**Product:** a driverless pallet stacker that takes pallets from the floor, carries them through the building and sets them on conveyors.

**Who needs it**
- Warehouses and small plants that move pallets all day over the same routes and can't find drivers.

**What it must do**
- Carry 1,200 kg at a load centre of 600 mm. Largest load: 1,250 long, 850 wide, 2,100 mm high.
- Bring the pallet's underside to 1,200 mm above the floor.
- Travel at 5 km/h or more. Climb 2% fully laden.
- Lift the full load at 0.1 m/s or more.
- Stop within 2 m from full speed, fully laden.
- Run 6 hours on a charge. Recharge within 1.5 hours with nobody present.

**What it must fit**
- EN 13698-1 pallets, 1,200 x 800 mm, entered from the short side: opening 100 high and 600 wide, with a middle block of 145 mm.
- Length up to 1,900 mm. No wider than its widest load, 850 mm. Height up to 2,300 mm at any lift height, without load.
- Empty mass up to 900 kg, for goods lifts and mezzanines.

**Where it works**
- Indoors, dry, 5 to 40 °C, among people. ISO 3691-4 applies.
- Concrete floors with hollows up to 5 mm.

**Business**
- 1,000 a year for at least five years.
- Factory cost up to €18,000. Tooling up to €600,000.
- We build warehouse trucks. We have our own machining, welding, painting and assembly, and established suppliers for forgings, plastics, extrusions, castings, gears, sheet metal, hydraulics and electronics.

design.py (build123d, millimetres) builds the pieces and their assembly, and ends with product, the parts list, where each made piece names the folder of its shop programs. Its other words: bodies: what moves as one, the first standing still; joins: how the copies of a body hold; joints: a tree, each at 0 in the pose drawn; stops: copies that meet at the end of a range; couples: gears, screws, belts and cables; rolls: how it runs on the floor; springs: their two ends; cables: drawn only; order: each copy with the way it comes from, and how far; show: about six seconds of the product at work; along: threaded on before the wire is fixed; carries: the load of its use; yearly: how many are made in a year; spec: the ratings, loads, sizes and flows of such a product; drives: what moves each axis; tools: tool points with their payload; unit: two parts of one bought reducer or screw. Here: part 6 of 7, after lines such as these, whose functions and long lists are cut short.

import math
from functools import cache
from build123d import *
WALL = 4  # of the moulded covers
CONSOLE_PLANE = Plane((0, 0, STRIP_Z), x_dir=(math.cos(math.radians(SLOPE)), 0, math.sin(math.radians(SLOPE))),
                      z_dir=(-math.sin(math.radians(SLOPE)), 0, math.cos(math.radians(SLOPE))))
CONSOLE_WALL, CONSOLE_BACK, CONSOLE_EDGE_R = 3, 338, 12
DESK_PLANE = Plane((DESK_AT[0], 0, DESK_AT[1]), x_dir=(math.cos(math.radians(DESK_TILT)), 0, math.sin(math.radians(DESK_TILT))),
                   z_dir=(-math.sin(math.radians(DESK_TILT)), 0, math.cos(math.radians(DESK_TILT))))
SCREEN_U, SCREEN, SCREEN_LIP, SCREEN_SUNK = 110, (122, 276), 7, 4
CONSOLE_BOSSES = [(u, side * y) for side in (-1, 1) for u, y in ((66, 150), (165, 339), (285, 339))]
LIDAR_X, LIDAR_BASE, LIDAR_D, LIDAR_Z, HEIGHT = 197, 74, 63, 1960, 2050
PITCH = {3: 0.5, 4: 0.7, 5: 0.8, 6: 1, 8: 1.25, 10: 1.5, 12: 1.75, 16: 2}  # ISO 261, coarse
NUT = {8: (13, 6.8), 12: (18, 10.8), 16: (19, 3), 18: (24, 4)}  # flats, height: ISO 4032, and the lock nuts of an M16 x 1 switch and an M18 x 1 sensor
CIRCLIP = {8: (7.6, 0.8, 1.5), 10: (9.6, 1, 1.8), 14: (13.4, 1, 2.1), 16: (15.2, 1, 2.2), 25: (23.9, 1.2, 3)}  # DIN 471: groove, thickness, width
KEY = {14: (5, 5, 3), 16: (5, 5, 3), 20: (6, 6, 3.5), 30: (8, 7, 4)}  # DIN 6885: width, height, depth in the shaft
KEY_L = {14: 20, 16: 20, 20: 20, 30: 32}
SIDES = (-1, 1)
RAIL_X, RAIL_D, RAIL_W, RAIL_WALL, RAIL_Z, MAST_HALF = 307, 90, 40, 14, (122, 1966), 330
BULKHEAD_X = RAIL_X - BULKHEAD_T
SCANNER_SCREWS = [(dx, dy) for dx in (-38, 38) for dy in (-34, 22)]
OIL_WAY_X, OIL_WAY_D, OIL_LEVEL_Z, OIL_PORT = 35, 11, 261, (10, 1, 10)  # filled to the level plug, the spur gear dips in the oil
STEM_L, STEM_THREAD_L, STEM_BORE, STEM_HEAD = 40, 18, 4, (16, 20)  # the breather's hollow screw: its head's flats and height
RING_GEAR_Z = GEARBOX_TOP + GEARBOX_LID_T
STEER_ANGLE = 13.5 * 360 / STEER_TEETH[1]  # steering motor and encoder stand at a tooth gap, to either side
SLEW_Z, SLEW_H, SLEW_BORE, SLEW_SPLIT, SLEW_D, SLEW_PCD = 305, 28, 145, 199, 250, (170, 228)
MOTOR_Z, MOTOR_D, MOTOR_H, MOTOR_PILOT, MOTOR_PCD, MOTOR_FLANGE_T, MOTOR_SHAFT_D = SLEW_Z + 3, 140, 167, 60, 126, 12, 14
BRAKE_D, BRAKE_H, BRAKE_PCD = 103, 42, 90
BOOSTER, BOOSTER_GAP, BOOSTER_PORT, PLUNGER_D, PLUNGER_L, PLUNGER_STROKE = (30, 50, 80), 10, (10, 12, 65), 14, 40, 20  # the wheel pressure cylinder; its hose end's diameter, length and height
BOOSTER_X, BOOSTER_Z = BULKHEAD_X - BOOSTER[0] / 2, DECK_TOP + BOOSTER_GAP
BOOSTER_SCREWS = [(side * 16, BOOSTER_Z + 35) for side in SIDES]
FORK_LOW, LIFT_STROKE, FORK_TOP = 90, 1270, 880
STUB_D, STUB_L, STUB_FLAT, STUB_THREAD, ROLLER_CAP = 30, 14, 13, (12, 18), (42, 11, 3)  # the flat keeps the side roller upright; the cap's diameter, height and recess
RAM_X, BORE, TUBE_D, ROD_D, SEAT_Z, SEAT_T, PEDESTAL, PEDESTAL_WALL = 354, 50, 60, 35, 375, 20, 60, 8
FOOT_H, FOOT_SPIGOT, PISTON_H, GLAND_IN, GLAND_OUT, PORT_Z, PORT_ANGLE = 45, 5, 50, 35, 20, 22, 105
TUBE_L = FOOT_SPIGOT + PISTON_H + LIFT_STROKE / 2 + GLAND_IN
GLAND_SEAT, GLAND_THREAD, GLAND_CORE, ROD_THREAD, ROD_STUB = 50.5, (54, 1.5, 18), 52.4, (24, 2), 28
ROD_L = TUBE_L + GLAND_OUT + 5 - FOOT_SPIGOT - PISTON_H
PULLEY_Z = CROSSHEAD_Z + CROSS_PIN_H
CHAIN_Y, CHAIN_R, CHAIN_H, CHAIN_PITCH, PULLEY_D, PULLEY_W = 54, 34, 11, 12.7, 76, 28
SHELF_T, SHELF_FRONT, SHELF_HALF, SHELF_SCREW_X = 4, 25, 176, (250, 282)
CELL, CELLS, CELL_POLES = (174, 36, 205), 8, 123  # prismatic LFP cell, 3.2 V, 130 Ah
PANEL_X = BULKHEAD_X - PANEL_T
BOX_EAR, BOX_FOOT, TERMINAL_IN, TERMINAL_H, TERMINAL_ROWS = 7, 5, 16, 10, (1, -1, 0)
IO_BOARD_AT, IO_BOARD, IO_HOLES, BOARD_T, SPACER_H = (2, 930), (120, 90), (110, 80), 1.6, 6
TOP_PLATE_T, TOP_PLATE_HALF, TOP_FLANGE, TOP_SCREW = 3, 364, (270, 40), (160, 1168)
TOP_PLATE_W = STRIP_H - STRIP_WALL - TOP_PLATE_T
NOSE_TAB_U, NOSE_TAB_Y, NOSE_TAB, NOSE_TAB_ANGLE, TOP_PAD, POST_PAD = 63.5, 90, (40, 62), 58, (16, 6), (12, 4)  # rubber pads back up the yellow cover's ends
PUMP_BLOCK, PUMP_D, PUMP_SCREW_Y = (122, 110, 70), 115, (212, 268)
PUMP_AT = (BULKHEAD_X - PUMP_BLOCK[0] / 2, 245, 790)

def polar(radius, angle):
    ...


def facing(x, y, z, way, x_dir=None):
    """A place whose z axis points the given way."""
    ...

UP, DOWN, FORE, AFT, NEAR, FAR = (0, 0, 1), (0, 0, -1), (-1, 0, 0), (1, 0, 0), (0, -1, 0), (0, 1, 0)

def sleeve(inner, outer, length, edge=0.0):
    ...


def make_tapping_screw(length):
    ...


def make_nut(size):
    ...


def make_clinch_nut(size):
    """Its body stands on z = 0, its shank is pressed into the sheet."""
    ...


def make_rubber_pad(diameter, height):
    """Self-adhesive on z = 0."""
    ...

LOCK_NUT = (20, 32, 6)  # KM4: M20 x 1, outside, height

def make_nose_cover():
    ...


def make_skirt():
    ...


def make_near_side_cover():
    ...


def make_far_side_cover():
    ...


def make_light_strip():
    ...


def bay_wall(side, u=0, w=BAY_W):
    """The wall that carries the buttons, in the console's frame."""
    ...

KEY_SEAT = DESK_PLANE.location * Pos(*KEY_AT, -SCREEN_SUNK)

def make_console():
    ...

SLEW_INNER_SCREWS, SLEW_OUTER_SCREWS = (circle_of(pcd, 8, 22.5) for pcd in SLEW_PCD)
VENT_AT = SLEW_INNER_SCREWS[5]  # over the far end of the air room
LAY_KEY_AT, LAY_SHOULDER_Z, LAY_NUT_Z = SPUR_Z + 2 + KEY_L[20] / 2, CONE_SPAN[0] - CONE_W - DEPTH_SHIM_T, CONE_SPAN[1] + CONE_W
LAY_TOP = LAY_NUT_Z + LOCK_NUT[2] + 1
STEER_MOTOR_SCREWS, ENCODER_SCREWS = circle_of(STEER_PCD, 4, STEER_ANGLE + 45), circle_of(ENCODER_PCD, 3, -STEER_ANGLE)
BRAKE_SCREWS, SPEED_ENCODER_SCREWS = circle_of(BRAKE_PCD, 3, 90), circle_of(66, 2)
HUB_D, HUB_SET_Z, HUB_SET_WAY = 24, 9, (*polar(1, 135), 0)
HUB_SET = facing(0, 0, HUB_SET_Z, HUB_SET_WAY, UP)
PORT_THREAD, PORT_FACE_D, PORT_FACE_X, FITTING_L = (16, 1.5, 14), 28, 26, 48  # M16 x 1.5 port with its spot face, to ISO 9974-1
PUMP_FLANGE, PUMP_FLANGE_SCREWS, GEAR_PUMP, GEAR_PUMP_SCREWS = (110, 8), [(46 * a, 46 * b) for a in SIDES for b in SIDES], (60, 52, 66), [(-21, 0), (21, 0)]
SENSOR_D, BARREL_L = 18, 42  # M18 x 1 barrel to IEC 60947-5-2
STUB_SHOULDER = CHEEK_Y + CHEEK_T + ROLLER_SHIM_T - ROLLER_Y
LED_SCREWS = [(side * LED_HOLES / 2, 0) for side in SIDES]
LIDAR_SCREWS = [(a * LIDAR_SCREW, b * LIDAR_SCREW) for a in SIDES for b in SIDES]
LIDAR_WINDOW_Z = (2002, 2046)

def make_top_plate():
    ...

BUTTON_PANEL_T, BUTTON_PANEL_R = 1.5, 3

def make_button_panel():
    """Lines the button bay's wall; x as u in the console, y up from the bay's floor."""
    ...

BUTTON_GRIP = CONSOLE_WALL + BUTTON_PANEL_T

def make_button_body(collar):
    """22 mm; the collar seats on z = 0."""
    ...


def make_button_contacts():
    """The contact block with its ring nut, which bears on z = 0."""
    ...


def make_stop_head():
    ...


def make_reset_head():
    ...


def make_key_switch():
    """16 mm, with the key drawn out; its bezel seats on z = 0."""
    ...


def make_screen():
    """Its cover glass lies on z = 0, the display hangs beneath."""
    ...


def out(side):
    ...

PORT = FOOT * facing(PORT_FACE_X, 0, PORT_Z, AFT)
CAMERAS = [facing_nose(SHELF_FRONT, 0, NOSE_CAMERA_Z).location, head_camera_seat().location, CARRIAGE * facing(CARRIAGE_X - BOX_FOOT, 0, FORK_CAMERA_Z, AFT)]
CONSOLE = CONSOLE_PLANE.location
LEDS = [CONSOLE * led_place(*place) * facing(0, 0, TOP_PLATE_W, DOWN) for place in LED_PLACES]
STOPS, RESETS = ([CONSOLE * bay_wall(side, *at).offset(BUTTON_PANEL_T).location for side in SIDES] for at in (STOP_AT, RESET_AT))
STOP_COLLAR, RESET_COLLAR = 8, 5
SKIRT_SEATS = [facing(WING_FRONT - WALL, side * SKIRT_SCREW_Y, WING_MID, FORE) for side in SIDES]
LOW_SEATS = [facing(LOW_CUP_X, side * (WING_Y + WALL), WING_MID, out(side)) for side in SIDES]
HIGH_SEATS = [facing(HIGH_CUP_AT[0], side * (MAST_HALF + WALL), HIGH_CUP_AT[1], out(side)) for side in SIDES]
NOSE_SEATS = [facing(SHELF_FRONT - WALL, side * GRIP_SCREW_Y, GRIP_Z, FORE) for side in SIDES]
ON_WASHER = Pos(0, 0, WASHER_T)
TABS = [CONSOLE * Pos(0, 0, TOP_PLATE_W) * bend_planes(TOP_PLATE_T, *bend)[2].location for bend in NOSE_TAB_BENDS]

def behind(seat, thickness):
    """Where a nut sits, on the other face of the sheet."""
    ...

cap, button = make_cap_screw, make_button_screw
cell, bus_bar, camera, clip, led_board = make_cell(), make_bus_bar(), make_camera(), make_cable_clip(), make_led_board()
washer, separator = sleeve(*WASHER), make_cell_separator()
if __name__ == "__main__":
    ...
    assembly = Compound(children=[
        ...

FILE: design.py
        *[Pos(LIDAR_X + x, y, LIDAR_WINDOW_Z[0] - 8) * cap(4, 40) for x, y in LIDAR_SCREWS],  # Lidar screw

        CONSOLE * make_console(),  # Console-1
        CONSOLE * make_light_strip(),  # Light strip-1
        CONSOLE * Pos(0, 0, TOP_PLATE_W) * make_top_plate(),  # Top plate-1
        *[CONSOLE * facing(u, y, TOP_PLATE_W, DOWN) * make_tapping_screw(16) for u, y in CONSOLE_BOSSES],  # Console screw
        *[facing(RAIL_X, side * TOP_SCREW[0], TOP_SCREW[1], AFT) * button(6, 20) for side in SIDES],  # Top plate screw
        *[facing(BULKHEAD_X - TOP_PLATE_T, side * TOP_SCREW[0], TOP_SCREW[1], FORE) * make_clinch_nut(6) for side in SIDES],  # Top plate nut
        *[tab * facing(NOSE_TAB[0] / 2, NOSE_TAB[1] - 10, TOP_PLATE_T, DOWN) * make_rubber_pad(*TOP_PAD) for tab in TABS],  # Top pad
        *[place * Pos(0, 0, SPACER_H) * led_board for place in LEDS],  # LED board
        *[place * Pos(x, y) * sleeve(3.2, 6, SPACER_H) for place in LEDS for x, y in LED_SCREWS],  # LED spacer
        *[place * Pos(x, y, SPACER_H + BOARD_T) * cap(3, 12) for place in LEDS for x, y in LED_SCREWS],  # LED screw
        CONSOLE * DESK_PLANE.location * Pos(SCREEN_U, 0, -SCREEN_SUNK) * make_screen(),  # Touch screen-1
        CONSOLE * KEY_SEAT * make_key_switch(),  # Key switch-1
        CONSOLE * KEY_SEAT * facing(0, 0, -CONSOLE_WALL, DOWN) * make_nut(16),  # Key switch nut-1
        *[CONSOLE * wall.location * make_button_panel() for wall in (bay_wall(-1), bay_wall(1).offset(BUTTON_PANEL_T).reverse())],  # Button panel
        *[place * make_button_body(STOP_COLLAR) for place in STOPS],  # Stop button
        *[place * Pos(0, 0, STOP_COLLAR) * make_stop_head() for place in STOPS],  # Stop button head
        *[place * make_button_body(RESET_COLLAR) for place in RESETS],  # Reset button
        *[place * Pos(0, 0, RESET_COLLAR) * make_reset_head() for place in RESETS],  # Reset button head
        *[place * Pos(0, 0, -BUTTON_GRIP) * make_button_contacts() for place in (*STOPS, *RESETS)],  # Contact block
        Pos() * make_skirt(),  # Skirt-1
        *[seat * washer for seat in SKIRT_SEATS],  # Skirt washer
        *[seat * ON_WASHER * button(6, 16) for seat in SKIRT_SEATS],  # Skirt screw
        Pos() * make_near_side_cover(),  # Near side cover-1
        Pos() * make_far_side_cover(),  # Far side cover-1
        *[seat * washer for seat in LOW_SEATS],  # Lower cover washer
        *[seat * ON_WASHER * button(6, 16) for seat in LOW_SEATS],  # Lower cover screw
        *[seat * washer for seat in HIGH_SEATS],  # Upper cover washer
        *[seat * ON_WASHER * button(6, 12) for seat in HIGH_SEATS],  # Upper cover screw
        Pos() * make_nose_cover(),  # Nose cover-1
        *[seat * washer for seat in NOSE_SEATS],  # Nose cover washer
        *[seat * ON_WASHER * button(6, 16) for seat in NOSE_SEATS],  # Nose cover screw
        *[behind(seat, WALL + SHELF_T) * make_clinch_nut(6) for seat in NOSE_SEATS],  # Nose cover nut
    ])


# ================================================================ the product
STRUCTURAL, SHEET, TURNING, CASE_HARDENING, ALUMINIUM = "structural steel S355", "steel DC01", "free-cutting steel 11SMnPb30", "case-hardening steel 16MnCr5", "aluminium 5052-H32"
GREY, DARK, BLACK, GREY_PLASTIC = "#7c7e81 paint", "#3b3c3f paint", "black plastic", "#75777a plastic"
CHASSIS = {"Base plate": 1, "Spine": 2, "Bulkhead": 1, "Wing": 2, "Gusset": 2, "Nip guard": 2, "Corbel": 2, "Nose post": 1, "Support arm": 2, "Arm socket": 2, "Near rail": 1, "Far rail": 1, "Crossmember": 1, "Pedestal": 1, "Cylinder seat": 1, "Cylinder guide": 1}
CARRIAGE_PLATES = {"Carriage plate": 1, "Cheek": 2, "Heel block": 2, "Anchor bar": 2, "Cable post": 1, "Fork": 2, "Fork stiffener": 2, "Heel plate": 2, "Heel strap": 2, "Fork doubler": 2, "Fork tip": 2, "Tip plate": 2}


def made(material, finish, *names, **more):
    return {name: {"folder": name.lower().replace(" ", "_"), "material": material, "finish": finish, **more} for name in names}


def standard(name, *names, **more):
    return {piece: {"bought": name, **more} for piece in names}


def unit(name, *parts):
    """A bought unit; each part is (name, finish, material, grams, its threads)."""
    return {piece: {"bought": name, "finish": finish, "material": material, "grams": grams, **({"threads": threads} if threads else {})} for piece, finish, material, grams, *threads in parts}


def thread(male, size, start, end, pitch=None):
    return {"male": male, "d": size, "pitch": pitch or PITCH[size], "from": list(start), "to": list(end)}


def tapped_holes(size, places, top, bottom):
    return [thread(False, size, (x, y, top), (x, y, bottom)) for x, y in places]


def on_axis(male, size, pitch, low, high):
    return thread(male, size, (0, 0, low), (0, 0, high), pitch)


def n(name, first=1, last=None):
    """The copies of a piece, from first to last."""
    return [f"{name}-{k}" for k in range(first, (last or first) + 1)]


def one(*names):
    return [f"{name}-1" for name in names]


def each(k, *names):
    return [f"{name}-{k}" for name in names]


def point(place, x=0, y=0, z=0):
    return [round(v, 2) + 0 for v in (place * Pos(x, y, z)).position]


def normal(place, sign=1):
    return [round(sign * v, 4) + 0 for v in Plane(place).z_dir]


def hinge(name, on, place, **more):
    return {"name": name, "type": "hinge", "on": on, "moves": name, "at": point(place), "axis": normal(place), **more}


def put(copies, way, travel=60, **more):
    return {"put": copies, "from": list(way), "travel": travel, **more}


def group(name, first, *steps):
    return {"group": name, "steps": [{"put": first}, *steps]}


BOTH = ((1, -1, "near"), (2, 1, "far"))
pieces = {
    **made(STRUCTURAL, GREY, *CHASSIS),
    **made(STRUCTURAL, DARK, *CARRIAGE_PLATES),
    **made(STRUCTURAL, "zinc steel", "Rail stop", "Deck", "Guide tube", "Spring seat", "Strut brace", "Gearbox lid", "Chain keeper", "Castor fork", "Kingpin", "Top plate"),
    **made("spring steel", "black paint", "Drive spring"),
    **made("ductile iron", GREY, "Wheel shoe", "Near castor housing", "Far castor housing"),
    **made("ductile iron", DARK, "Gear housing"), **made("ductile iron", "zinc steel", "Gland"),
    **made(TURNING, "zinc steel", "Wheel spacer", "Gear spacer", "End washer", "Castor axle", "Pinion carrier"), **made(TURNING, "bright steel", "Piston", "Bearing spacer"),
    **made("steel C45", "zinc steel", "Shoe pin", "Load axle", "Crosshead", "Chain pulley", "Gearbox cover", "Spring cap", "Roller cap"), **made("steel C45", "blackened steel", "Encoder pinion"),
    **made("alloy steel 42CrMo4", "blackened steel", "Wheel shaft", "Ring gear", "Chain anchor", "Anchor pin", "Breather stem"),
    **made(CASE_HARDENING, "ground steel", "Spur gear", "Motor pinion", "Steering pinion", "Pulley pin"),
    **made("hardened shaft steel", "chrome", "Piston rod", "Strut", "Floating strut"),
    **made(STRUCTURAL, "black paint", "Cylinder foot", "Cylinder tube"),
    **made("acetal (POM)", BLACK, "Charge block"),
    **made("mild steel S235", "zinc steel", "Shelf", "Nose bracket", "Charge bracket", "Sensor bracket", "Castor shim"),
    **made(SHEET, "black paint", "Battery case", "Battery lid", "Head back"),
    **made(ALUMINIUM, "plain aluminium", "Cooling plate", "Electronics plate"),
    **made("aluminium 6061-T6", DARK, "Neck"),
    **made("copper", "copper", "Charge contact", "Contact post"),
    **made("PC V0", BLACK, "Cell separator", "Floor liner"),
    **made("FR4", "green", "Distribution board"),
    **made("FR4", "white", "LED board"),
    **made("ABS", "#f9b600 plastic", "Nose cover"),
    **made("ABS", GREY_PLASTIC, "Near side cover", "Far side cover"),
    **made("ABS", "#87898b plastic", "Skirt"),
    **made("ABS", "#4b4c4f plastic", "Console"),
    **made("ABS", BLACK, "Head shell", "Button panel"),
    **made("PC", "white plastic", "Light strip"),
    **made("PC", "clear", "Mast guard"),

    **standard("ISO4762 M3x12", "Board screw", "LED screw"),
    **standard("ISO4762 M4x10", "Speed encoder screw"), **standard("ISO4762 M4x30", "Steering encoder screw"), **standard("ISO4762 M4x40", "Lidar screw"),
    **standard("ISO4762 M5x12", "Unit screw", "Bulkhead screw"), **standard("ISO4762 M5x25", "Lead clamp screw"), **standard("ISO4762 M5x35", "Scanner screw"),
    **standard("ISO4762 M5x40", "Steering motor screw"), **standard("ISO4762 M5x50", "Brake screw"),
    **standard("ISO4762 M6x12", "Pole screw", "Charge bracket screw"), **standard("ISO4762 M6x16", "Plate screw", "Keeper screw", "Lug screw"), **standard("ISO4762 M6x20", "Flange screw", "Bracket screw"), **standard("ISO4762 M6x45", "Wire screw"),
    **standard("ISO4762 M6x25", "Motor screw"), **standard("ISO4762 M6x30", "Contact screw"),
    **standard("ISO4762 M8x12", "Battery screw"), **standard("ISO4762 M8x20", "Wheel screw", "Shelf screw"),
    **standard("ISO4762 M8x25", "Pressure cylinder screw"), **standard("ISO4762 M12x25", "Roller screw"), **standard("ISO7089 M10", "Brace washer"),
    **standard("ISO4762 M8x35", "Gearbox screw"), **standard("ISO4762 M8x40", "Inner ring screw", "Outer ring screw"), **standard("ISO4762 M8x80", "Gear pump screw"),
    **standard("ISO7380 M10x20", "End screw"), **standard("ISO4762 M10x25", "Pump screw"), **standard("ISO4762 M10x30", "Strut screw", "Brace screw"), **standard("ISO4762 M16x70", "Spring screw"),
    **standard("ISO7380 M4x8", "Lid screw"), **standard("ISO7380 M5x8", "Clip screw"), **standard("ISO7380 M5x10", "Manager screw"), **standard("ISO7380 M5x12", "Camera screw", "Mast sensor screw", "Load camera screw", "Energy chain screw", "Input module screw"),
    **standard("ISO7380 M5x16", "Gearbox cover screw", "Fork camera screw"), **standard("ISO7380 M5x25", "Charge block screw"),
    **standard("ISO7380 M6x12", "Guard screw", finish="zinc steel"), **standard("ISO7380 M6x16", "Lower cover screw", finish="zinc steel"), **standard("ISO7380 M8x30", "Rail stop screw", finish="zinc steel"),
    **standard("ISO7380 M6x12", "Upper cover screw"), **standard("ISO7380 M6x16", "Nose cover screw", "Skirt screw"), **standard("ISO7380 M6x20", "Top plate screw"),
    **standard("ISO7380 M8x30", "Neck screw"), **standard("ISO7380 M8x45", "Castor screw"), **standard("ISO10642 M8x25", "Shoe screw"), **standard("ISO10642 M5x12", "Nose bracket screw"),
    **standard("ISO7089 M6", "Guard washer", "Lower cover washer", finish="zinc steel"), **standard("ISO7089 M6", "Contact washer", "Skirt washer", "Upper cover washer", "Nose cover washer"),
    **standard("ISO4026 M4x4", "Hub screw"), **standard("ISO4026 M6x12", "Axle screw", "Pulley pin screw"),
    **standard("TAPPING 3.5x16", "Head screw", "Console screw"), **standard("ISO4032 M12", "Upper anchor nut", "Lower anchor nut"),
    **standard("ISO2338 8x30", "Gearbox dowel"), **standard("ORING 45x3", "Gland O-ring"), **standard("ORING 132x2", "Gearbox O-ring"),
    **standard("CLINCH M4", "Lid nut"), **standard("CLINCH M5", "Camera nut", "Manager nut", "Nose bracket nut"), **standard("CLINCH M6", "Nose cover nut", "Bracket nut", "Top plate nut"),
    **standard("FOOT 16x6", "Top pad"), **standard("FOOT 12x4", "Post pad"),
    **standard("BEARING 6004", "Load bearing outer", "Load bearing inner"),
    **standard("BEARING 6005", "Swivel bearing outer", "Swivel bearing inner"),
    **{name: {"bought": f"shaft circlip DIN 471 {d} x {CIRCLIP[d][1]}", "material": "spring steel", "finish": "blackened spring steel", "flexible": True}
       for name, d in (("Anchor circlip", 8), ("Castor circlip", 10), ("Motor circlip", 14), ("Steering circlip", 16), ("Kingpin circlip", 25), ("Pulley circlip", 25))},
    **{name: {"bought": f"parallel key DIN6885 A {KEY[d][0]} x {KEY[d][1]} x {KEY_L[d]}, steel C45", "material": "steel C45", "finish": "bright steel"}
       for name, d in (("Motor key", 14), ("Steering key", 16), ("Spur gear key", 20), ("Crown wheel key", 30))},
    **unit("shim ring 20 x 26 x 1, steel", ("Load wheel shim", "bright steel", "steel", 1.7)),
    **unit("shim ring 20 x 26 x 1, steel, from a set in steps of 0.05", ("Pinion depth shim", "bright steel", "steel", 1.7)),
    **unit("shim ring 20 x 26 x 2, steel, from a set in steps of 0.02", ("Spur gear shim", "bright steel", "steel", 3.4)),
    **unit("shim ring 30 x 42 x 1, steel, from a set in steps of 0.05", ("Crown wheel shim", "bright steel", "steel", 5.3)),
    **unit("shim rings 30 x 42, steel, DIN 988, a pack of 3 mm from a set in steps of 0.2", ("Roller shim", "bright steel", "steel", 16)),
    **unit("bonded seal M16, 16.7 x 24 x 1.5, nitrile, 400 bar", ("Port seal", "zinc steel", "steel", 2.5)),
    **unit("self-locking slotted nut M20 x 1, 32 x 6", ("Pinion nut", "bright steel", "steel", 20, on_axis(False, LOCK_NUT[0], 1, 0, LOCK_NUT[2]))),
    **unit("spring pin ISO 8752 3 x 24", ("Encoder pin", "blackened spring steel", "spring steel", 0.8)),
    **unit("wrapped plain bush 30 x 34 x 30, steel lined with PTFE", ("Guide bush", "bright steel", "steel", 46)),
    **unit("wrapped plain bush 20 x 23 x 15, steel lined with PTFE", ("Carrier bush", "bright steel", "steel", 11)),
    **unit("thrust washer 25 x 44 x 1.8, PTFE-faced steel", ("Thrust washer", "bright steel", "steel", 14)),
    **unit("aluminium round spacer M3 x 6, plain, outside 6", ("Board spacer", "plain aluminium", "aluminium", 0.33)),
    **unit("aluminium round spacer M3 x 6, outside 6", ("LED spacer", "plain aluminium", "aluminium", 0.33)),
    **unit("aluminium round spacer M6 x 35, plain, outside 12", ("Wire post", "plain aluminium", "aluminium", 7.7)),
    **unit("P-clip 8 mm, band 12 wide, M5", ("Cable clip", "zinc steel", "zinc steel", 5)),
    **unit("cable grommet for a 28 hole, EPDM", ("Lid grommet", "black rubber", "rubber EPDM", 3)),
    **unit("cable grommet for a 24 hole, EPDM", ("Large grommet", "black rubber", "rubber EPDM", 4)),
    **unit("cable grommet for a 24 hole in 3 mm sheet, EPDM", ("Head grommet", "black rubber", "rubber EPDM", 2)),
    **unit("cable grommet for a 16 hole, EPDM", ("Small grommet", "black rubber", "rubber EPDM", 3)),
    **unit("cable grommet sleeve for an 8 hole, EPDM", ("Cable bush", "black rubber", "rubber EPDM", 1)),
    **unit("edge trim with cushion for 4 mm sheet, EPDM, 20 long", ("Stay trim", "black rubber", "rubber EPDM", 2.5)),
    **unit("self-adhesive EPDM foam pad 140 x 100 x 6", ("Cell pad", "black foam", "EPDM foam", 12)),
    **unit("self-adhesive EPDM foam pad 140 x 195 x 6", ("Stack pad", "black foam", "EPDM foam", 24)),
    **unit("self-adhesive EPDM foam block 30 x 120 x 42", ("Hold-down", "black foam", "EPDM foam", 22)),
    **unit("cable clamp block for four leads, 62 x 36 x 20", ("Lead clamp", BLACK, "PA6", 45)),
    **unit("end bracket with cable clamp for an energy chain 22 x 22, radius 55", ("Energy chain end", BLACK, "PA6-GF30", 28)),
    **unit("taper plug DIN 906 M10 x 1", ("Level plug", "zinc steel", "steel", 4, on_axis(True, *OIL_PORT[:2], 0, -8))),
    **unit("gearbox breather M10 x 1 with splash baffle", ("Breather", "brass", "brass", 15, on_axis(True, *OIL_PORT[:2], 0, -8))),
    **unit("screw plug DIN 908 M10 x 1 with sealing ring", ("Oil plug", "zinc steel", "steel", 7, on_axis(True, 10, 1, 0, -8))),
    **unit("taper roller bearing 32006, 30 x 55 x 17", ("Wheel bearing outer", "ground steel", "bearing steel 100Cr6", 56), ("Wheel bearing inner", "ground steel", "bearing steel 100Cr6", 114)),
    **unit("taper roller bearing 30204, 20 x 47 x 15.25", *((f"{end} pinion bearing {ring}", "ground steel", "bearing steel 100Cr6", grams) for end in ("Lower", "Upper") for ring, grams in (("outer", 40), ("inner", 80)))),
    **unit("needle thrust bearing AXK 6085 with two washers, 60 x 85 x 5, greased", ("Thrust cage", "ground steel", "bearing steel 100Cr6", 55), ("Thrust race", "ground steel", "bearing steel 100Cr6", 22)),
    **unit("drawn cup needle bearing HK2526, 25 x 32 x 26", ("Needle bearing", "bright steel", "bearing steel 100Cr6", 44)),
    **unit("rotary shaft seal 40 x 62 x 7, type A, nbr", ("Shaft seal", "black rubber", "rubber", 27)),
    **unit("hydraulic rod seal 35 x 45 x 7, polyurethane u-cup, 400 bar", ("Rod seal", "blue", "polyurethane 93 shore a", 4.2)),
    **unit("hydraulic piston seal 40 x 50 x 7, fabric-backed nbr u-cup, 250 bar", ("Piston seal", "blue rubber", "rubber NBR", 4.8)),
    **unit("rod wiper 35 x 45 x 7, nbr in a steel case", ("Wiper", "black rubber", "rubber", 12)),
    **unit("split guide ring 47 x 50 x 9.8, bronze-filled PTFE", ("Guide ring", "brown plastic", "PTFE", 6)),

    **unit("combined mast roller 61.5 with side roller and screw-on stub 30, sealed, 25 kN radial, 8 kN axial",
           ("Roller stub", "bright steel", "steel C45", 320, *tapped_holes(STUB_THREAD[0], [(0, 0)], STUB_SHOULDER - STUB_L, STUB_SHOULDER - STUB_L + STUB_THREAD[1])),
           ("Mast roller outer", "ground steel", "bearing steel 100Cr6", 270), ("Side roller", "ground steel", "bearing steel 100Cr6", 20)),
    **unit("load roller 70 x 70, NDI polyurethane on steel, 850 kg", ("Load wheel", "#8a5a2b plastic", "steel", 850)),
    **unit("castor wheel 50 x 40, polyurethane on steel, two ball bearings, bore 10, 260 kg", ("Castor wheel", "#8a5a2b plastic", "steel", 330), ("Castor sleeve", "bright steel", "steel", 45)),
    **unit("drive wheel 230 x 70, polyurethane on cast iron, 900 kg", ("Drive wheel", DARK, "cast iron", 3900), ("Drive tyre", "#3a3027 plastic", "TPU", 1100)),
    **unit("spiral bevel gearbox set 7:42, module 3, hardened and lapped", ("Crown wheel", "ground steel", CASE_HARDENING, 1450),
           ("Bevel pinion", "ground steel", CASE_HARDENING, 340, on_axis(True, LOCK_NUT[0], 1, LAY_TOP, LAY_NUT_Z - 1))),
    **unit("four-point slewing ring 145 x 250 x 28, sealed", ("Slewing ring inner", "blackened steel", "alloy steel 42CrMo4", 3200),
           ("Slewing ring outer", "blackened steel", "alloy steel 42CrMo4", 3600, *tapped_holes(8, SLEW_OUTER_SCREWS, SLEW_H, 0))),
    **unit("induction traction motor 24 V 1.5 kW, 3200 rpm, with thermistor and plug",
           ("Motor housing", "plain aluminium", "aluminium", 2400, *tapped_holes(5, BRAKE_SCREWS, MOTOR_H, MOTOR_H - 12)), ("Motor plug", BLACK, "PA6-GF30", 90),
           ("Motor stator", "copper", "electrical steel M400-50A", 6500), ("Motor bearing", "ground steel", "bearing steel 100Cr6", 106), ("Motor rotor", "bright steel", "steel", 3900)),
    **unit("spring-applied brake 12 N m, 24 V 25 W", ("Brake", "zinc steel", "steel", 1700, *tapped_holes(4, SPEED_ENCODER_SCREWS, BRAKE_H, BRAKE_H - 10)), ("Brake disc", "blackened steel", "steel", 150)),
    **unit("hollow-shaft safety encoder, two channels, 24 V", ("Speed encoder", BLACK, "PBT-GF30", 90), ("Speed encoder hub", "bright steel", "steel", 30, thread(False, 4, *(point(HUB_SET, z=d / 2) for d in (HUB_D, MOTOR_SHAFT_D))))),
    **unit("brushless steering motor 24 V 300 W with 32:1 planetary reducer", ("Steering motor", "black paint", "aluminium", 2700, *tapped_holes(5, STEER_MOTOR_SCREWS, 0, 13)), ("Steering motor shaft", "bright steel", "steel", 220)),
    **unit("absolute multi-turn safety encoder 58 mm, CAN, 24 V", ("Steering encoder", "plain aluminium", "aluminium", 300, *tapped_holes(4, ENCODER_SCREWS, 0, 12)), ("Steering encoder shaft", "bright steel", "steel", 40)),
    **unit("hose-burst valve M16 x 1.5 with hose end", ("Burst valve", "zinc steel", "steel", 120, on_axis(True, *PORT_THREAD[:2], 0, -12))),
    **unit("single-acting hydraulic block cylinder, plunger 14, stroke 20, 250 bar, with orifice 0.6 and hose end",
           ("Pressure cylinder", "blackened steel", "steel", 880, *[thread(False, 8, *((BOOSTER[0] / 2 - depth, y, z - BOOSTER_Z) for depth in (0, 18))) for y, z in BOOSTER_SCREWS]),
           ("Pressure plunger", "chrome", "steel", 48)),
    **unit("leaf chain 12.7 mm, end links", ("Chain end", "blackened steel", "steel", 90)),
    **unit("hydraulic manifold with coupling, check valve, relief valve that opens at 150 bar (165 at full flow), lowering valve 24 V and pressure sensor",
           ("Pump block", "plain aluminium", "aluminium", 2900, *tapped_holes(6, PUMP_FLANGE_SCREWS, 0, 16), *tapped_holes(6, PUMP_FLANGE_SCREWS, PUMP_BLOCK[2], PUMP_BLOCK[2] - 16), *tapped_holes(8, GEAR_PUMP_SCREWS, 0, 18),
            *[thread(False, 10, *((PUMP_BLOCK[0] / 2 - depth, y - PUMP_AT[1], PUMP_BLOCK[2] / 2) for depth in (0, 22))) for y in PUMP_SCREW_Y])),
    **unit("pump motor 24 V 2.2 kW, 3000 rpm", ("Pump motor", "black paint", "steel", 9000)),
    **unit("gear pump 2.6 cm3, 200 bar, with strainer", ("Gear pump", "plain aluminium", "aluminium", 900)),
    **unit("oil tank 2.5 l with breather cap and seal, filled", ("Oil tank", "white plastic", "HDPE", 2300)),
    **unit("draw-wire safety encoder 1.5 m, two channels, PL d, with wire-break detection, 24 V", ("Height encoder", BLACK, "aluminium", 450)),
    **unit("inductive safety sensor M18 x 1, range 8, two safe outputs, PL d, 24 V", ("Reference switch", BLACK, "brass", 50, on_axis(True, SENSOR_D, 1, 0, -32))),
    **unit("optical distance sensor M18 x 1, 24 V", ("Tip sensor", BLACK, "brass", 45, on_axis(True, SENSOR_D, 1, 0, -32))),
    **{name: {"bought": "sensor lock nut M18 x 1, 24 across flats", "material": "brass", "finish": "bright steel", "threads": [on_axis(False, SENSOR_D, 1, 0, NUT[SENSOR_D][1])]} for name in ("Tip sensor nut", "Load sensor nut", "Reference switch nut")},
    **unit("optical load sensor M18 x 1, 24 V", ("Load sensor", BLACK, "brass", 45, on_axis(True, SENSOR_D, 1, 0, -32))),
    **unit("prismatic LFP cell 3.2 V 130 Ah, 174 x 36 x 205", ("Cell", "blue plastic", "aluminium", 2700, *tapped_holes(6, [(side * CELL_POLES / 2, 0) for side in SIDES], CELL[2] + 5, CELL[2] - 6))),
    **unit("cable lug 35 mm2, M6, upright", ("Cable lug", "tin", "copper", 22)),
    **unit("flexible bus bar, copper foils 22 x 3, holes M6 at 36.5, 300 A", ("Bus bar", "tin", "copper", 38)),
    **unit("battery connector DIN 43589, 24 V 160 A, with pull handle", ("Battery socket", BLACK, "PA6-GF30", 190), ("Battery plug", BLACK, "PA6-GF30", 210)),
    **unit("Ethernet input module, 3 inputs and a second port, 24 V 2 W", ("Fork input module", BLACK, "PBT-GF30", 90)),
    **unit("key switch 16 mm, off and on, 24 V 3 A", ("Key switch", "bright steel", "zinc", 30, on_axis(True, 16, 1, 0, -14))),
    **unit("switch lock nut M16 x 1, 19 across flats", ("Key switch nut", "bright steel", "brass", 3, on_axis(False, 16, 1, 0, NUT[16][1]))),
    **unit("battery management unit, 8 cells, 250 A, with protection, thermistors, CAN, key input and charge output", ("Battery manager", BLACK, "aluminium", 600)),
    **unit("wired remote control with magnet back, 24 V", ("Remote control", BLACK, "ABS", 300)),
    **unit("traction and pump controller 24 V, 200 A and 200 A, with precharge, safe torque off and valve output", ("Traction controller", BLACK, "aluminium", 1700)),
    **unit("brushless steering controller 24 V 40 A, with precharge and safe torque off", ("Steering controller", BLACK, "aluminium", 700)),
    **unit("main contactor 24 V 250 A with mirror contact", ("Main contactor", BLACK, "PBT-GF30", 600)),
    **unit("slow fuse 160 A in its holder", ("Main fuse", BLACK, "PBT-GF30", 150)),
    **unit("fuse 50 A in its holder", ("Steering fuse", BLACK, "PBT-GF30", 70)),
    **unit("fuse 15 A in its holder", ("Control fuse", BLACK, "PBT-GF30", 70)),
    **unit("fanless navigation computer 24 V 45 W", ("Computer", "plain aluminium", "aluminium", 1300)),
    **unit("safety controller 24 V 8 W, with safe outputs and three signal outputs", ("Safety controller", "yellow plastic", "PC", 550)),
    **unit("Ethernet hub with radio, 24 V 8 W", ("Network unit", BLACK, "aluminium", 350)),
    **unit("isolated converter 24 V to 24 V, 200 W, fused", ("Converter", "plain aluminium", "aluminium", 500)),
    **unit("horn 24 V 5 W", ("Horn", BLACK, "ABS", 150)),
    **unit("charge contactor 24 V 150 A", ("Charge contactor", BLACK, "PBT-GF30", 550)),
    **unit("safety laser scanner 275 deg, 24 V 7 W", ("Scanner", BLACK, "aluminium", 850, *tapped_holes(5, SCANNER_SCREWS, 0, -13)), ("Scanner hood", BLACK, "PC", 150), ("Scanner display", "red plastic", "PC", 2)),
    **unit("3D camera, Ethernet, 24 V 4 W", ("Camera", BLACK, "aluminium", 110)),
    **unit("3D load camera, Ethernet, 24 V 8 W", ("Load camera", "#9a9c9e paint", "aluminium", 400)),
    **unit("3D lidar 360 deg, Ethernet, 24 V 8 W", ("Lidar", "black paint", "aluminium", 220), ("Lidar window", "#b3121b plastic", "PC", 60), ("Lidar cap", BLACK, "PC", 10)),
    **unit("touch screen 11 inch, 24 V 10 W", ("Touch screen", "black glass", "glass", 750)),
    **unit("emergency stop button 22 mm, 40 mm head, twist release", ("Stop button", BLACK, "PA6", 20, on_axis(True, 22, 1.5, 0, -14)), ("Stop button head", "#d8151c plastic", "PA6", 15)),
    **unit("push button 22 mm, blue", ("Reset button", BLACK, "PA6", 15, on_axis(True, 22, 1.5, 0, -14)), ("Reset button head", "#1668c9 plastic", "PA6", 4)),
    **unit("contact block, two poles, with M22 ring nut", ("Contact block", BLACK, "PA6", 30, on_axis(False, 22, 1.5, 0, -11))),
}
pieces["Guide ring"]["flexible"] = True
pieces["Cylinder tube"]["threads"] = [on_axis(False, *GLAND_THREAD[:2], TUBE_L, TUBE_L - GLAND_THREAD[2] - 4)]
pieces["Gland"]["threads"] = [on_axis(True, *GLAND_THREAD[:2], -4, -GLAND_THREAD[2])]
pieces["Piston"]["threads"] = [on_axis(False, *ROD_THREAD, PISTON_H, PISTON_H - ROD_STUB - 2)]
pieces["Piston rod"]["threads"] = [on_axis(True, *ROD_THREAD, -4, -ROD_STUB), on_axis(True, *ROD_THREAD, ROD_L + 4, ROD_L + ROD_STUB)]
pieces["Ring gear"]["threads"] = tapped_holes(8, [VENT_AT], SLEW_Z - RING_GEAR_Z, 0)
pieces["Breather stem"]["threads"] = [on_axis(True, 8, None, -STEM_L, STEM_THREAD_L - STEM_L), on_axis(False, *OIL_PORT[:2], STEM_HEAD[1], STEM_HEAD[1] - OIL_PORT[2])]
pieces["Crosshead"]["threads"] = [on_axis(False, *ROD_THREAD, 0, ROD_STUB + 2)]

bodies = {
    "frame": [],
    "suspension": [*one("Deck", "Slewing ring outer", "Pinion carrier", "Carrier bush", "Steering motor", "Steering encoder", "Pressure plunger"), *n("Guide tube", 1, 2), *n("Spring seat", 1, 2), *n("Guide bush", 1, 4), *n("Outer ring screw", 1, 8),
                   *n("Steering motor screw", 1, 4), *n("Steering encoder screw", 1, 3)],
    "steering": [*one("Gear housing", "Gearbox cover", "Gearbox O-ring", "Oil plug", "Level plug", "Breather stem", "Breather", "Shaft seal", "Lower pinion bearing outer", "Upper pinion bearing outer", "Gearbox lid", "Ring gear",
                      "Motor housing", "Motor plug", "Motor stator", "Brake", "Speed encoder", "Slewing ring inner"),
                 *n("Gearbox cover screw", 1, 6), *n("Wheel bearing outer", 1, 2), *n("Gearbox dowel", 1, 2), *n("Gearbox screw", 1, 6), *n("Motor screw", 1, 4), *n("Motor bearing", 1, 2), *n("Brake screw", 1, 3),
                 *n("Speed encoder screw", 1, 2), *n("Inner ring screw", 1, 7)],
    "traction": [*one("Wheel shaft", "Drive wheel", "Drive tyre", "Bearing spacer", "Crown wheel shim", "Crown wheel key", "Crown wheel", "End washer", "End screw"), *n("Wheel bearing inner", 1, 2), *n("Wheel screw", 1, 5)],
    "layshaft": one("Bevel pinion", "Pinion depth shim", "Lower pinion bearing inner", "Gear spacer", "Spur gear key", "Spur gear", "Spur gear shim", "Upper pinion bearing inner", "Pinion nut"),
    "rotor": [*one("Motor rotor", "Motor pinion", "Motor circlip", "Brake disc", "Speed encoder hub", "Hub screw"), *n("Motor key", 1, 2)],
    "steering pinion": one("Steering motor shaft", "Steering pinion", "Steering key", "Steering circlip"),
    "encoder pinion": one("Steering encoder shaft", "Encoder pinion", "Encoder pin"),
    "lift": [*(copy for name, count in CARRIAGE_PLATES.items() for copy in n(name, 1, count)), *n("Cable bush", 1, 2), *n("Tip sensor", 1, 2), *n("Tip sensor nut", 1, 2),
             *(copy for k in range(1, 5) for copy in each(k, "Roller stub", "Roller shim", "Roller cap", "Roller screw")),
             *one("Load sensor", "Load sensor nut", "Wire post", "Wire screw", "Fork input module"), *n("Input module screw", 1, 2), "Energy chain end-2", *n("Energy chain screw", 3, 4),
             "Camera-3", *n("Fork camera screw", 1, 2), *(copy for k in (3, 4) for copy in each(k, "Chain anchor", "Upper anchor nut", "Lower anchor nut", "Anchor pin", "Anchor circlip"))],
    "ram": [*one("Piston", "Piston seal", "Guide ring", "Piston rod", "Crosshead", "Pulley pin", "Pulley pin screw", "Chain keeper"), *n("Keeper screw", 1, 2), *n("Thrust washer", 1, 4), *n("Pulley circlip", 1, 2)],
    **{f"chain end {k}": n("Chain end", k) for k in range(1, 5)},
    **{f"roller {k}": n("Mast roller outer", k) for k in range(1, 5)},
    **{f"side roller {k}": n("Side roller", k) for k in range(1, 5)},
    **{f"{name} pulley": each(k, "Chain pulley", "Needle bearing") for k, _, name in BOTH},
    **{f"{name} load wheel": [f"Load wheel-{k}", *n("Load bearing outer", 2 * k - 1, 2 * k)] for k, _, name in BOTH},
    **{f"{name} swivel": each(k, "Kingpin", "Kingpin circlip", "Thrust cage", "Swivel bearing inner", "Castor fork", "Castor axle", "Castor sleeve", "Castor circlip") for k, _, name in BOTH},
    **{f"{name} castor": n("Castor wheel", k) for k, _, name in BOTH},
}

welds = [("Bulkhead-1", "Base plate-1"), ("Nose post-1", "Base plate-1"), ("Pedestal-1", "Base plate-1"), ("Cylinder seat-1", "Pedestal-1"), ("Cylinder seat-1", "Bulkhead-1"), ("Cylinder guide-1", "Bulkhead-1"),
         ("Cylinder tube-1", "Cylinder foot-1"), ("Cable post-1", "Carriage plate-1")]
presses = [one("Shaft seal", "Gear housing"), one("Wiper", "Gland"), one("Lower pinion bearing outer", "Gear housing"), one("Upper pinion bearing outer", "Ring gear"),
           one("Lower pinion bearing inner", "Bevel pinion"), one("Upper pinion bearing inner", "Bevel pinion"), one("Carrier bush", "Pinion carrier"), one("Encoder pin", "Encoder pinion"),
           *(each(k, "Anchor pin", "Chain anchor") for k in range(1, 5)), *((nut, "Battery case-1") for nut in n("Lid nut", 1, 4)), *((nut, "Battery lid-1") for nut in n("Manager nut", 1, 4)),
           *((f"{inner}-{k}", f"{outer}-{(k + 1) // 2}") for inner, outer in (("Load bearing outer", "Load wheel"), ("Guide bush", "Guide tube")) for k in range(1, 5))]
for k, side, name in BOTH:
    rail = f"{name.capitalize()} rail-1"
    welds += [(f"Spine-{k}", "Base plate-1"), (f"Spine-{k}", "Bulkhead-1"), (f"Support arm-{k}", "Base plate-1"), each(k, "Support arm", "Spine"), each(k, "Arm socket", "Support arm"), each(k, "Wing", "Spine"), (f"Wing-{k}", "Bulkhead-1"), each(k, "Gusset", "Spine"), (f"Gusset-{k}", "Bulkhead-1"),
              each(k, "Nip guard", "Spine"), (f"Nip guard-{k}", "Bulkhead-1"), (f"Corbel-{k}", "Bulkhead-1"), (f"Guide tube-{k}", "Deck-1"), (f"Spring seat-{k}", "Deck-1"), each(k, "Spring seat", "Guide tube"),
              (rail, "Bulkhead-1"), (rail, "Crossmember-1"), each(k, "Kingpin", "Castor fork"), *((f"{piece}-{k}", "Carriage plate-1") for piece in ("Cheek", "Heel block", "Anchor bar", "Fork", "Fork stiffener", "Heel plate", "Heel strap", "Fork doubler")),
              *(each(k, piece, other) for piece in ("Anchor bar", "Heel block") for other in ("Fork stiffener", "Cheek")), *(each(k, piece, "Fork") for piece in ("Fork stiffener", "Heel plate", "Heel strap", "Fork doubler", "Fork tip")),
              each(k, "Heel strap", "Fork doubler"), each(k, "Heel plate", "Fork stiffener"), each(k, "Heel plate", "Anchor bar"), each(k, "Heel block", "Anchor bar"), each(k, "Tip plate", "Fork tip")]
    presses += [each(k, "Shoe pin", "Arm socket"), each(k, "Needle bearing", "Chain pulley"), each(k, "Swivel bearing inner", "Kingpin"),
                (f"Swivel bearing outer-{k}", f"{name.capitalize()} castor housing-1"), (f"Wheel bearing outer-{k}", "Gear housing-1"), (f"Wheel bearing inner-{k}", "Wheel shaft-1"), (f"Gearbox dowel-{k}", "Gear housing-1"),
                *((f"{nut}-{k}", "Nose bracket-1") for nut in ("Nose cover nut", "Camera nut", "Nose bracket nut")),
                (f"Camera nut-{k + 2}", "Sensor bracket-1"), (f"Bracket nut-{k}", "Sensor bracket-1"), (f"Top plate nut-{k}", "Top plate-1")]
glued = [one("Touch screen", "Console"), one("Post pad", "Nose post"), *((pad, "Top plate-1") for pad in n("Top pad", 1, 2)), *((trim, "Shelf-1") for trim in n("Stay trim", 1, 2)),
         *(each(k, "Cell separator", "Cell") for k in range(1, CELLS)),
         *((pad, "Battery case-1") for pad in one("Floor liner") + n("Stack pad", 1, 2) + n("Cell pad", 1, 2)), *((pad, "Battery lid-1") for pad in n("Cell pad", 3, 4) + n("Hold-down", 1, 2))]
clips = [each(k, "Anchor circlip", "Anchor pin") for k in range(1, 5)]
brazed = [each(k, "Contact post", "Charge contact") for k in (1, 2)]

order = [
    {"put": one("Base plate")},
    put(n("Support arm", 1, 2), AFT, 300), put(n("Arm socket", 1, 2), AFT), put(n("Spine", 1, 2), UP), put(one("Bulkhead"), UP, 520), put(one("Nose post", "Pedestal") + n("Nip guard", 1, 2), UP), put(n("Corbel", 1, 2), FORE), put(one("Cylinder seat", "Cylinder guide"), AFT, 100),
    *(put(each(k, "Wing", "Gusset"), out(side), 250) for k, side, _ in BOTH),
    put(one("Near rail", "Far rail"), AFT), put(one("Crossmember"), FORE), put(n("Large grommet", 1, 2) + n("Small grommet", 1, 3), AFT, 20),
    put(one("Strut", "Floating strut"), UP, 30), put(n("End washer", 2, 3), DOWN, 10), put(n("Strut screw", 1, 2), DOWN, 35),
]
for k, side, name in BOTH:
    rings = [each(j, "Load bearing outer", "Load bearing inner") for j in (2 * k - 1, 2 * k)]
    order += [
        group(f"{name} load wheel", n("Load wheel", k), put(rings[0], NEAR, 20), put(n("Wheel spacer", k), FAR, 70), put(rings[1], FAR, 20),
              put(n("Load wheel shim", 2 * k - 1), NEAR, 10), put(n("Load wheel shim", 2 * k), FAR, 10)),
        group(f"{name} shoe", n("Wheel shoe", k), put([f"@{name} load wheel"], DOWN, 80), put(n("Load axle", k), out(side), 110), put(n("Axle screw", k), DOWN, 20)),
        put([f"@{name} shoe"], AFT, 120), put(n("Shoe pin", k), out(side), 110), put(n("Shoe screw", k), UP, 30),
        group(f"{name} fork", n("Castor fork", k), put(n("Kingpin", k), UP, 10), put(each(k, "Castor wheel", "Castor sleeve"), DOWN, 50), put(n("Castor axle", k), NEAR, 50), put(n("Castor circlip", k), FAR, 10),
              put(each(k, "Thrust cage", "Thrust race"), UP, 25)),
        group(f"{name} castor", one(f"{name.capitalize()} castor housing"), put(each(k, "Swivel bearing outer", "Swivel bearing inner"), UP, 20), put([f"@{name} fork"], DOWN, 50), put(n("Kingpin circlip", k), UP, 10),
              put(n("Castor shim", k), UP, 40)),
        put([f"@{name} castor"], DOWN, 40), put(n("Castor screw", 3 * k - 2, 3 * k), UP, 50),
    ]
order += [
    group("pinion shaft", one("Bevel pinion"), put(one("Pinion depth shim"), UP, 120), put(one("Lower pinion bearing inner"), UP, 120), put(one("Gear spacer"), UP, 105), put(one("Spur gear key"), FAR, 10),
          put(one("Spur gear"), UP, 50), put(one("Spur gear shim"), UP, 25), put(one("Upper pinion bearing inner"), UP, 25), put(one("Pinion nut"), UP, 10)),
    group("ring gear", one("Ring gear"), put(one("Upper pinion bearing outer"), DOWN, 15)),
    group("motor", one("Motor housing", "Motor plug", "Motor stator", "Motor rotor") + n("Motor bearing", 1, 2), put(n("Motor key", 1, 2), FAR, 10), put(one("Motor pinion"), DOWN, 30),
          put(one("Motor circlip"), DOWN, 10), put(one("Brake", "Brake disc"), UP, 70), put(n("Brake screw", 1, 3), UP), put(one("Speed encoder", "Speed encoder hub"), UP, 25), put(n("Speed encoder screw", 1, 2), UP, 15),
          put(one("Hub screw"), HUB_SET_WAY, 25)),
    group("carrier", one("Pinion carrier"), put(one("Carrier bush"), DOWN, 20)),
    group("deck", one("Deck"), put(n("Guide tube", 1, 2), UP, 95), put(n("Spring seat", 1, 2), UP, 155),
          put(n("Guide bush", 1) + n("Guide bush", 3), DOWN, 35), put(n("Guide bush", 2) + n("Guide bush", 4), UP, 35), put(["@carrier"], UP, 45),
          put(one("Steering motor", "Steering motor shaft"), UP, 80), put(n("Steering motor screw", 1, 4), DOWN, 45), put(one("Steering key"), (*polar(1, 180 + STEER_ANGLE), 0), 10), put(one("Steering pinion"), DOWN, 30),
          put(one("Steering circlip"), DOWN, 10), put(one("Steering encoder", "Steering encoder shaft"), UP), put(n("Steering encoder screw", 1, 3), DOWN, 35), put(one("Encoder pinion"), DOWN, 30),
          put(one("Encoder pin"), (*polar(1, 180 - STEER_ANGLE), 0), 30), put(one("Slewing ring inner", "Slewing ring outer"), DOWN, 60), put(n("Outer ring screw", 1, 8), UP, 45)),
    group("gearbox cover", one("Gearbox cover"), put(one("Gearbox O-ring"), NEAR, 10)),
    group("drive", one("Gear housing"), put(one("Lower pinion bearing outer"), UP, 95), put(each(1, "Wheel bearing outer", "Wheel bearing inner"), NEAR, 30), put(one("Shaft seal"), NEAR, 10), put(one("Wheel shaft"), NEAR, 100),
          put(one("Bearing spacer"), FAR, 90), put(each(2, "Wheel bearing outer", "Wheel bearing inner"), FAR, 80), put(one("Crown wheel shim"), FAR),
          put(one("Crown wheel key"), AFT, 10), put(one("Crown wheel"), FAR), put(one("End washer"), FAR, 40), put(one("End screw"), FAR, 50), put(["@pinion shaft"], UP, 120), put(["@gearbox cover"], FAR, 10),
          put(n("Gearbox cover screw", 1, 6) + one("Oil plug"), FAR, 20), put(one("Level plug"), AFT, 10), put(n("Gearbox dowel", 1, 2), UP, 15),
          put(one("Gearbox lid"), UP, 30), put(["@ring gear"], UP, 25), put(n("Gearbox screw", 1, 6), UP, 50),
          put(one("Drive wheel", "Drive tyre"), NEAR, 80), put(n("Wheel screw", 1, 5), NEAR, 25), put(["@deck"], UP, 60), put(n("Inner ring screw", 1, 7) + one("Breather stem"), UP), put(one("Breather"), UP, 10),
          put(["@motor"], UP, 105), put(n("Motor screw", 1, 4), UP, 185)),
    put(["@drive"], UP, 600), put(n("Drive spring", 1, 2), UP, 170), put(n("Spring cap", 1, 2), UP, 15), put(n("Spring screw", 1, 2), UP, 75), put(n("Strut brace", 1, 2), UP, 35), put(n("Brace washer", 1, 4), UP, 10), put(n("Brace screw", 1, 4), UP, 35),
    put(one("Pressure cylinder", "Pressure plunger"), UP, 220), put(n("Pressure cylinder screw", 1, 2), AFT, 30), put(one("Post pad"), FORE, 10),

    put(one("Height encoder", "Reference switch", "Energy chain end"), AFT), put(n("Mast sensor screw", 1, 2) + n("Energy chain screw", 1, 2), AFT, 20), put(one("Reference switch nut"), FORE, 25),
    group("power unit", one("Pump block"), put(one("Gear pump"), DOWN, 10), put(n("Gear pump screw", 1, 2), DOWN, 90), put(one("Oil tank"), DOWN, 210), put(n("Flange screw", 1, 4), DOWN, 25),
          put(one("Pump motor"), UP, 10), put(n("Flange screw", 5, 8), UP, 25)),
    put(["@power unit"], FORE, 80), put(n("Pump screw", 1, 2), AFT, 30),
]
for k in range(1, 5):
    order.append(group(f"anchor {k}", n("Chain anchor", k), put(n("Upper anchor nut", k), DOWN, 50), put(n("Chain end", k), UP, 20), put(n("Anchor pin", k), NEAR, 30), put(n("Anchor circlip", k), FAR, 10)))
order += [
    put(["@anchor 1", "@anchor 2"], UP, 50), put(n("Lower anchor nut", 1, 2), DOWN, 30),
    group("carriage", one("Carriage plate"), put(n("Cheek", 1, 2) + one("Cable post"), FORE), put(n("Fork", 1, 2), AFT), put(n("Heel plate", 1, 2), DOWN, 170), put(n("Fork stiffener", 1, 2), DOWN, 170), put(n("Heel strap", 1, 2), DOWN), put(n("Fork doubler", 1, 2), DOWN),
          put(n("Heel block", 1, 2), FORE), put(n("Anchor bar", 1, 2), UP), put(n("Fork tip", 1, 2), AFT), put(n("Tip plate", 1, 2), AFT),
          *(step for k, side in enumerate((-1, -1, 1, 1), 1) for step in (put(n("Roller shim", k), out(side), 10), put(each(k, "Roller stub", "Mast roller outer", "Side roller"), out(side), 20),
                                                                          put(n("Roller cap", k), out(-side), 10), put(n("Roller screw", k), out(-side), 28))),
          put(n("Tip sensor", 1, 2) + one("Load sensor"), AFT), put(n("Tip sensor nut", 1, 2) + one("Load sensor nut"), FORE, 38),
          put(n("Cable bush", 1, 2), FORE, 20), put(n("Camera", 3), FORE, 30), put(n("Fork camera screw", 1, 2), FORE, 20), put(one("Wire post"), NEAR, 10), put(one("Wire screw"), NEAR, 50),
          put(["@anchor 3", "@anchor 4"], UP, 50), put(n("Lower anchor nut", 3, 4), DOWN, 30),
          put(one("Fork input module") + n("Energy chain end", 2), FORE, 20), put(n("Input module screw", 1, 2) + n("Energy chain screw", 3, 4), FORE, 15)),
    put(["@carriage"], UP, 1200),
    *(step for k, side, _ in BOTH for step in (put(n("Rail stop", k), out(-side), 40), put(n("Rail stop screw", k), out(side), 30))),
    group("gland", one("Gland"), put(one("Rod seal"), UP, 25), put(one("Wiper"), UP, 10), put(one("Gland O-ring"), DOWN, 10)),
    group("ram", one("Piston"), put(one("Piston seal"), DOWN, 20), put(one("Guide ring"), UP, 25), put(one("Piston rod"), UP, 35)),
    *(group(f"{name} pulley", n("Chain pulley", k), put(n("Needle bearing", k), FAR, 30)) for k, _, name in BOTH),
    group("cylinder", one("Cylinder foot"), put(one("Cylinder tube"), UP, 10), put(["@ram"], UP, 340), put(["@gland"], UP, 495), put(one("Crosshead"), UP, 35), put(one("Pulley pin"), NEAR, 130), put(one("Pulley pin screw"), AFT, 15),
          *(put(copies, NEAR) for copies in (n("Thrust washer", 2), ["@near pulley"], n("Thrust washer", 1), n("Pulley circlip", 1))),
          *(put(copies, FAR) for copies in (n("Thrust washer", 3), ["@far pulley"], n("Thrust washer", 4), n("Pulley circlip", 2))), put(one("Chain keeper"), UP, 10), put(n("Keeper screw", 1, 2), UP, 20)),
    put(["@cylinder"], UP, 1650), put(one("Port seal"), normal(PORT), 10), put(one("Burst valve"), normal(PORT), 25),

    *(put(each(k, "Scanner", "Scanner hood", "Scanner display"), out(side), 130) for k, side, _ in BOTH), put(n("Scanner screw", 1, 8), UP, 42),
    put(one("Horn", "Charge contactor"), FORE, 280), put(n("Bulkhead screw", 1, 4), FORE, 20),
    put(one("Charge bracket"), FORE), put(n("Charge bracket screw", 1, 2), FORE, 15),
    *(group(f"contact {k}", n("Charge contact", k), put(n("Contact post", k), NEAR, 15)) for k in (1, 2)),
    group("contacts", one("Charge block"), put(["@contact 1", "@contact 2"], FAR, 35), put(n("Contact washer", 1, 4), NEAR, 10), put(n("Contact screw", 1, 4), NEAR, 30),
          put(n("Cable lug", 3, 4), NEAR, 10), put(n("Lug screw", 1, 2), NEAR, 20)),
    put(["@contacts"], FAR, 30), put(n("Charge block screw", 1, 4), FAR, 30),
    put(one("Cooling plate", "Electronics plate"), FORE, 20), put(n("Plate screw", 1, 8), FORE, 15),
    put(one("Traction controller", "Steering controller", "Main fuse", "Steering fuse", "Control fuse", "Computer", "Safety controller", "Network unit", "Converter") + n("Main contactor", 1, 2) + n("Board spacer", 1, 4), FORE, 20),
    put(one("Distribution board"), FORE, 20), put(n("Unit screw", 1, 22) + n("Board screw", 1, 4), FORE, 15),
    group("shelf", one("Shelf"), *(put(n("Stay trim", k), out(side), 10) for k, side, _ in BOTH), put(one("Lead clamp"), UP, 10), put(n("Lead clamp screw", 1, 2), UP, 30)),
    put(["@shelf"], FORE, 80), {"put": n("Shelf screw", 1, 4), "path": [[0, 0, 120], [-300, 0, 0]]},
    group("battery lid", one("Battery lid"), put(n("Manager nut", 1, 4), AFT, 10), put(n("Cell pad", 3, 4), AFT, 10), put(n("Hold-down", 1, 2), DOWN, 10), put(n("Lid grommet", 1, 3), UP, 20)),
    group("battery", one("Battery case"), put(one("Floor liner"), FORE, 190), *(put([*n("Lid nut", 2 * k - 1, 2 * k), *n("Stack pad", k)], out(-side), 10) for k, side, _ in BOTH), put(n("Cell pad", 1, 2), FORE, 10),
          *(step for k in range(1, CELLS) for step in (group(f"cell {k}", n("Cell", k), put(n("Cell separator", k), FAR, 10)), put([f"@cell {k}"], UP, 300))), put(n("Cell", CELLS), UP, 300),
          put(n("Bus bar", 1, CELLS - 1) + n("Cable lug", 1, 2), UP), put(n("Pole screw", 1, 2 * CELLS), UP),
          put(["@battery lid"], UP, 300), *(put(n("Lid screw", 2 * k - 1, 2 * k), out(side), 10) for k, side, _ in BOTH), put(one("Battery manager", "Battery socket", "Battery plug"), FORE, 10), put(n("Manager screw", 1, 4), FORE, 15)),
    put(["@battery"], FORE, 280), put(n("Battery screw", 1, 2), FORE, 15),
    group("nose bracket", one("Nose bracket"), put(n("Nose cover nut", 1, 2) + n("Camera nut", 1, 2), AFT, 10), put(n("Nose bracket nut", 1, 2), DOWN, 10), put(n("Camera", 1), FORE, 20), put(n("Camera screw", 1, 2), FORE, 15)),
    put(["@nose bracket"], FORE, 50), put(n("Nose bracket screw", 1, 2), UP, 15), put(one("Remote control"), FORE, 20),

    group("head", one("Sensor bracket"), put(n("Bracket nut", 1, 2), FORE, 10), put(n("Camera nut", 3, 4), normal(CAMERAS[1], -1), 10),
          put(n("Camera", 2), normal(CAMERAS[1]), 20), put(n("Camera screw", 3, 4), normal(CAMERAS[1]), 15), put(one("Head back"), AFT, 10), put(n("Head grommet", 1, 2), AFT, 10), put(one("Neck"), AFT, 10), put(n("Bracket screw", 1, 2), AFT, 35),
          put(one("Head shell"), FORE, 170), put(n("Head screw", 1, 4), AFT, 20), put(one("Lidar", "Lidar window", "Lidar cap"), UP, 40), put(n("Lidar screw", 1, 4), UP, 40)),
    put(["@head"], FORE, 20), put(n("Neck screw", 1, 4), AFT, 30), put(one("Load camera"), AFT, 20), put(n("Load camera screw", 1, 2), AFT, 15),
    put(n("Cable clip", 1, 8), FORE, 10), put(n("Clip screw", 1, 8), FORE, 10),
    put(one("Mast guard"), FORE, 80), *(put(n(name, 3 * k - 2, 3 * k), out(side), 15) for k, side, _ in BOTH for name in ("Guard washer", "Guard screw")),
    group("top plate", one("Top plate"), put(n("Top plate nut", 1, 2), FORE, 10), put(n("Top pad", 1, 2), normal(TABS[0]), 10)),
    group("console", one("Console"), put(one("Touch screen", "Key switch"), normal(CONSOLE * KEY_SEAT), 40), put(one("Key switch nut"), normal(CONSOLE * KEY_SEAT, -1), 35),
          *(step for k in (1, 2) for step in (put(n("Button panel", k), normal(STOPS[k - 1]), 10), put(each(k, "Stop button", "Stop button head"), normal(STOPS[k - 1]), 20),
                                              put(each(k, "Reset button", "Reset button head"), normal(STOPS[k - 1]), 20), put([*n("Contact block", k), *n("Contact block", k + 2)], normal(STOPS[k - 1], -1), 15))),
          *(put(copies, normal(CONSOLE, -1), 35) for copies in (one("Light strip"), ["@top plate"], n("Console screw", 1, 6) + n("LED spacer", 1, 8), n("LED board", 1, 4), n("LED screw", 1, 8)))),
    put(["@console"], FORE, 330), put(n("Top plate screw", 1, 2), AFT, 20),
    *(step for k, side, name in BOTH for step in (put(one(f"{name.capitalize()} side cover"), out(side), 80), put(each(k, "Lower cover washer", "Upper cover washer"), out(side), 80),
                                                  put(each(k, "Lower cover screw", "Upper cover screw"), out(side), 80))),
    put(one("Nose cover"), [round(-v, 4) + 0 for v in CONSOLE_PLANE.x_dir], 140), put(n("Nose cover washer", 1, 2), FORE, 40), put(n("Nose cover screw", 1, 2), FORE, 40),
    put(one("Skirt"), (-1, 0, -0.05), 130), put(n("Skirt washer", 1, 2), FORE, 50), put(n("Skirt screw", 1, 2), FORE, 50),
]


def cable(d, finish, *corners, radius=None):
    """A lead from corner to corner, (x, y, z) on the frame or (x, y, z, body), with bends of the radius given, or else of a little over three diameters."""
    points, on = [Vector(*corner[:3]) for corner in corners], [(*corner[3:], "frame")[0] for corner in corners]
    ways = [(b - a).normalized() for a, b in zip(points, points[1:])]
    through = [(on[0], points[0], ways[0])]
    for body, at, before, after in zip(on[1:], points[1:], ways, ways[1:]):
        reach = max((radius or 3.3 * d) * math.tan(math.radians(before.get_angle(after)) / 2), d)
        through += [(body, at - before * reach, before), (body, at + after * reach, after)]
    through.append((on[-1], points[-1], ways[-1]))
    return {"d": d, "finish": finish, "through": [[body, [round(v, 1) + 0 for v in at], [round(v, 3) + 0 for v in way]] for body, at, way in through]}


def terminal(box, row, k, x=PANEL_X):
    y, z, width, height, depth, *counts = box
    count = counts[TERMINAL_ROWS.index(row)]
    return x - depth - TERMINAL_H, y + (k - (count - 1) / 2) * width / count, z + row * (height / 2 - TERMINAL_IN)


def stud(box, k, x=PANEL_X):
    return terminal(box, 1, k, x)


def socket(box, k, x=PANEL_X):
    return terminal(box, -1, k, x)


def outlet(box, k, x=PANEL_X):
    return terminal(box, 0, k, x)


def leaving(end, x):
    """From a terminal that faces the nose, out to the plane x."""
    return [tuple(end), (x, *end[1:])]


def reaching(end, x):
    return leaving(end, x)[::-1]


def jumper(d, finish, start, end, x, *via):
    return cable(d, finish, *leaving(start, x), *via, *reaching(end, x))


def on_lift(*corners):
    return [(x, y, FORK_TOP + z, "lift") for x, y, z in corners]


def over_pulley(d, finish, y, before, after):
    """A chain that runs up to the crosshead, over it and down to the carriage."""
    turn = [["ram", [round(RAM_X - dx, 1), y, round(PULLEY_Z + dz, 1)], [round(dz / CHAIN_R, 3), 0, round(dx / CHAIN_R, 3)]] for dx, dz in (polar(CHAIN_R, a) for a in range(0, 181, 45))]
    return {"d": d, "finish": finish, "through": [*before, *turn, *after]}
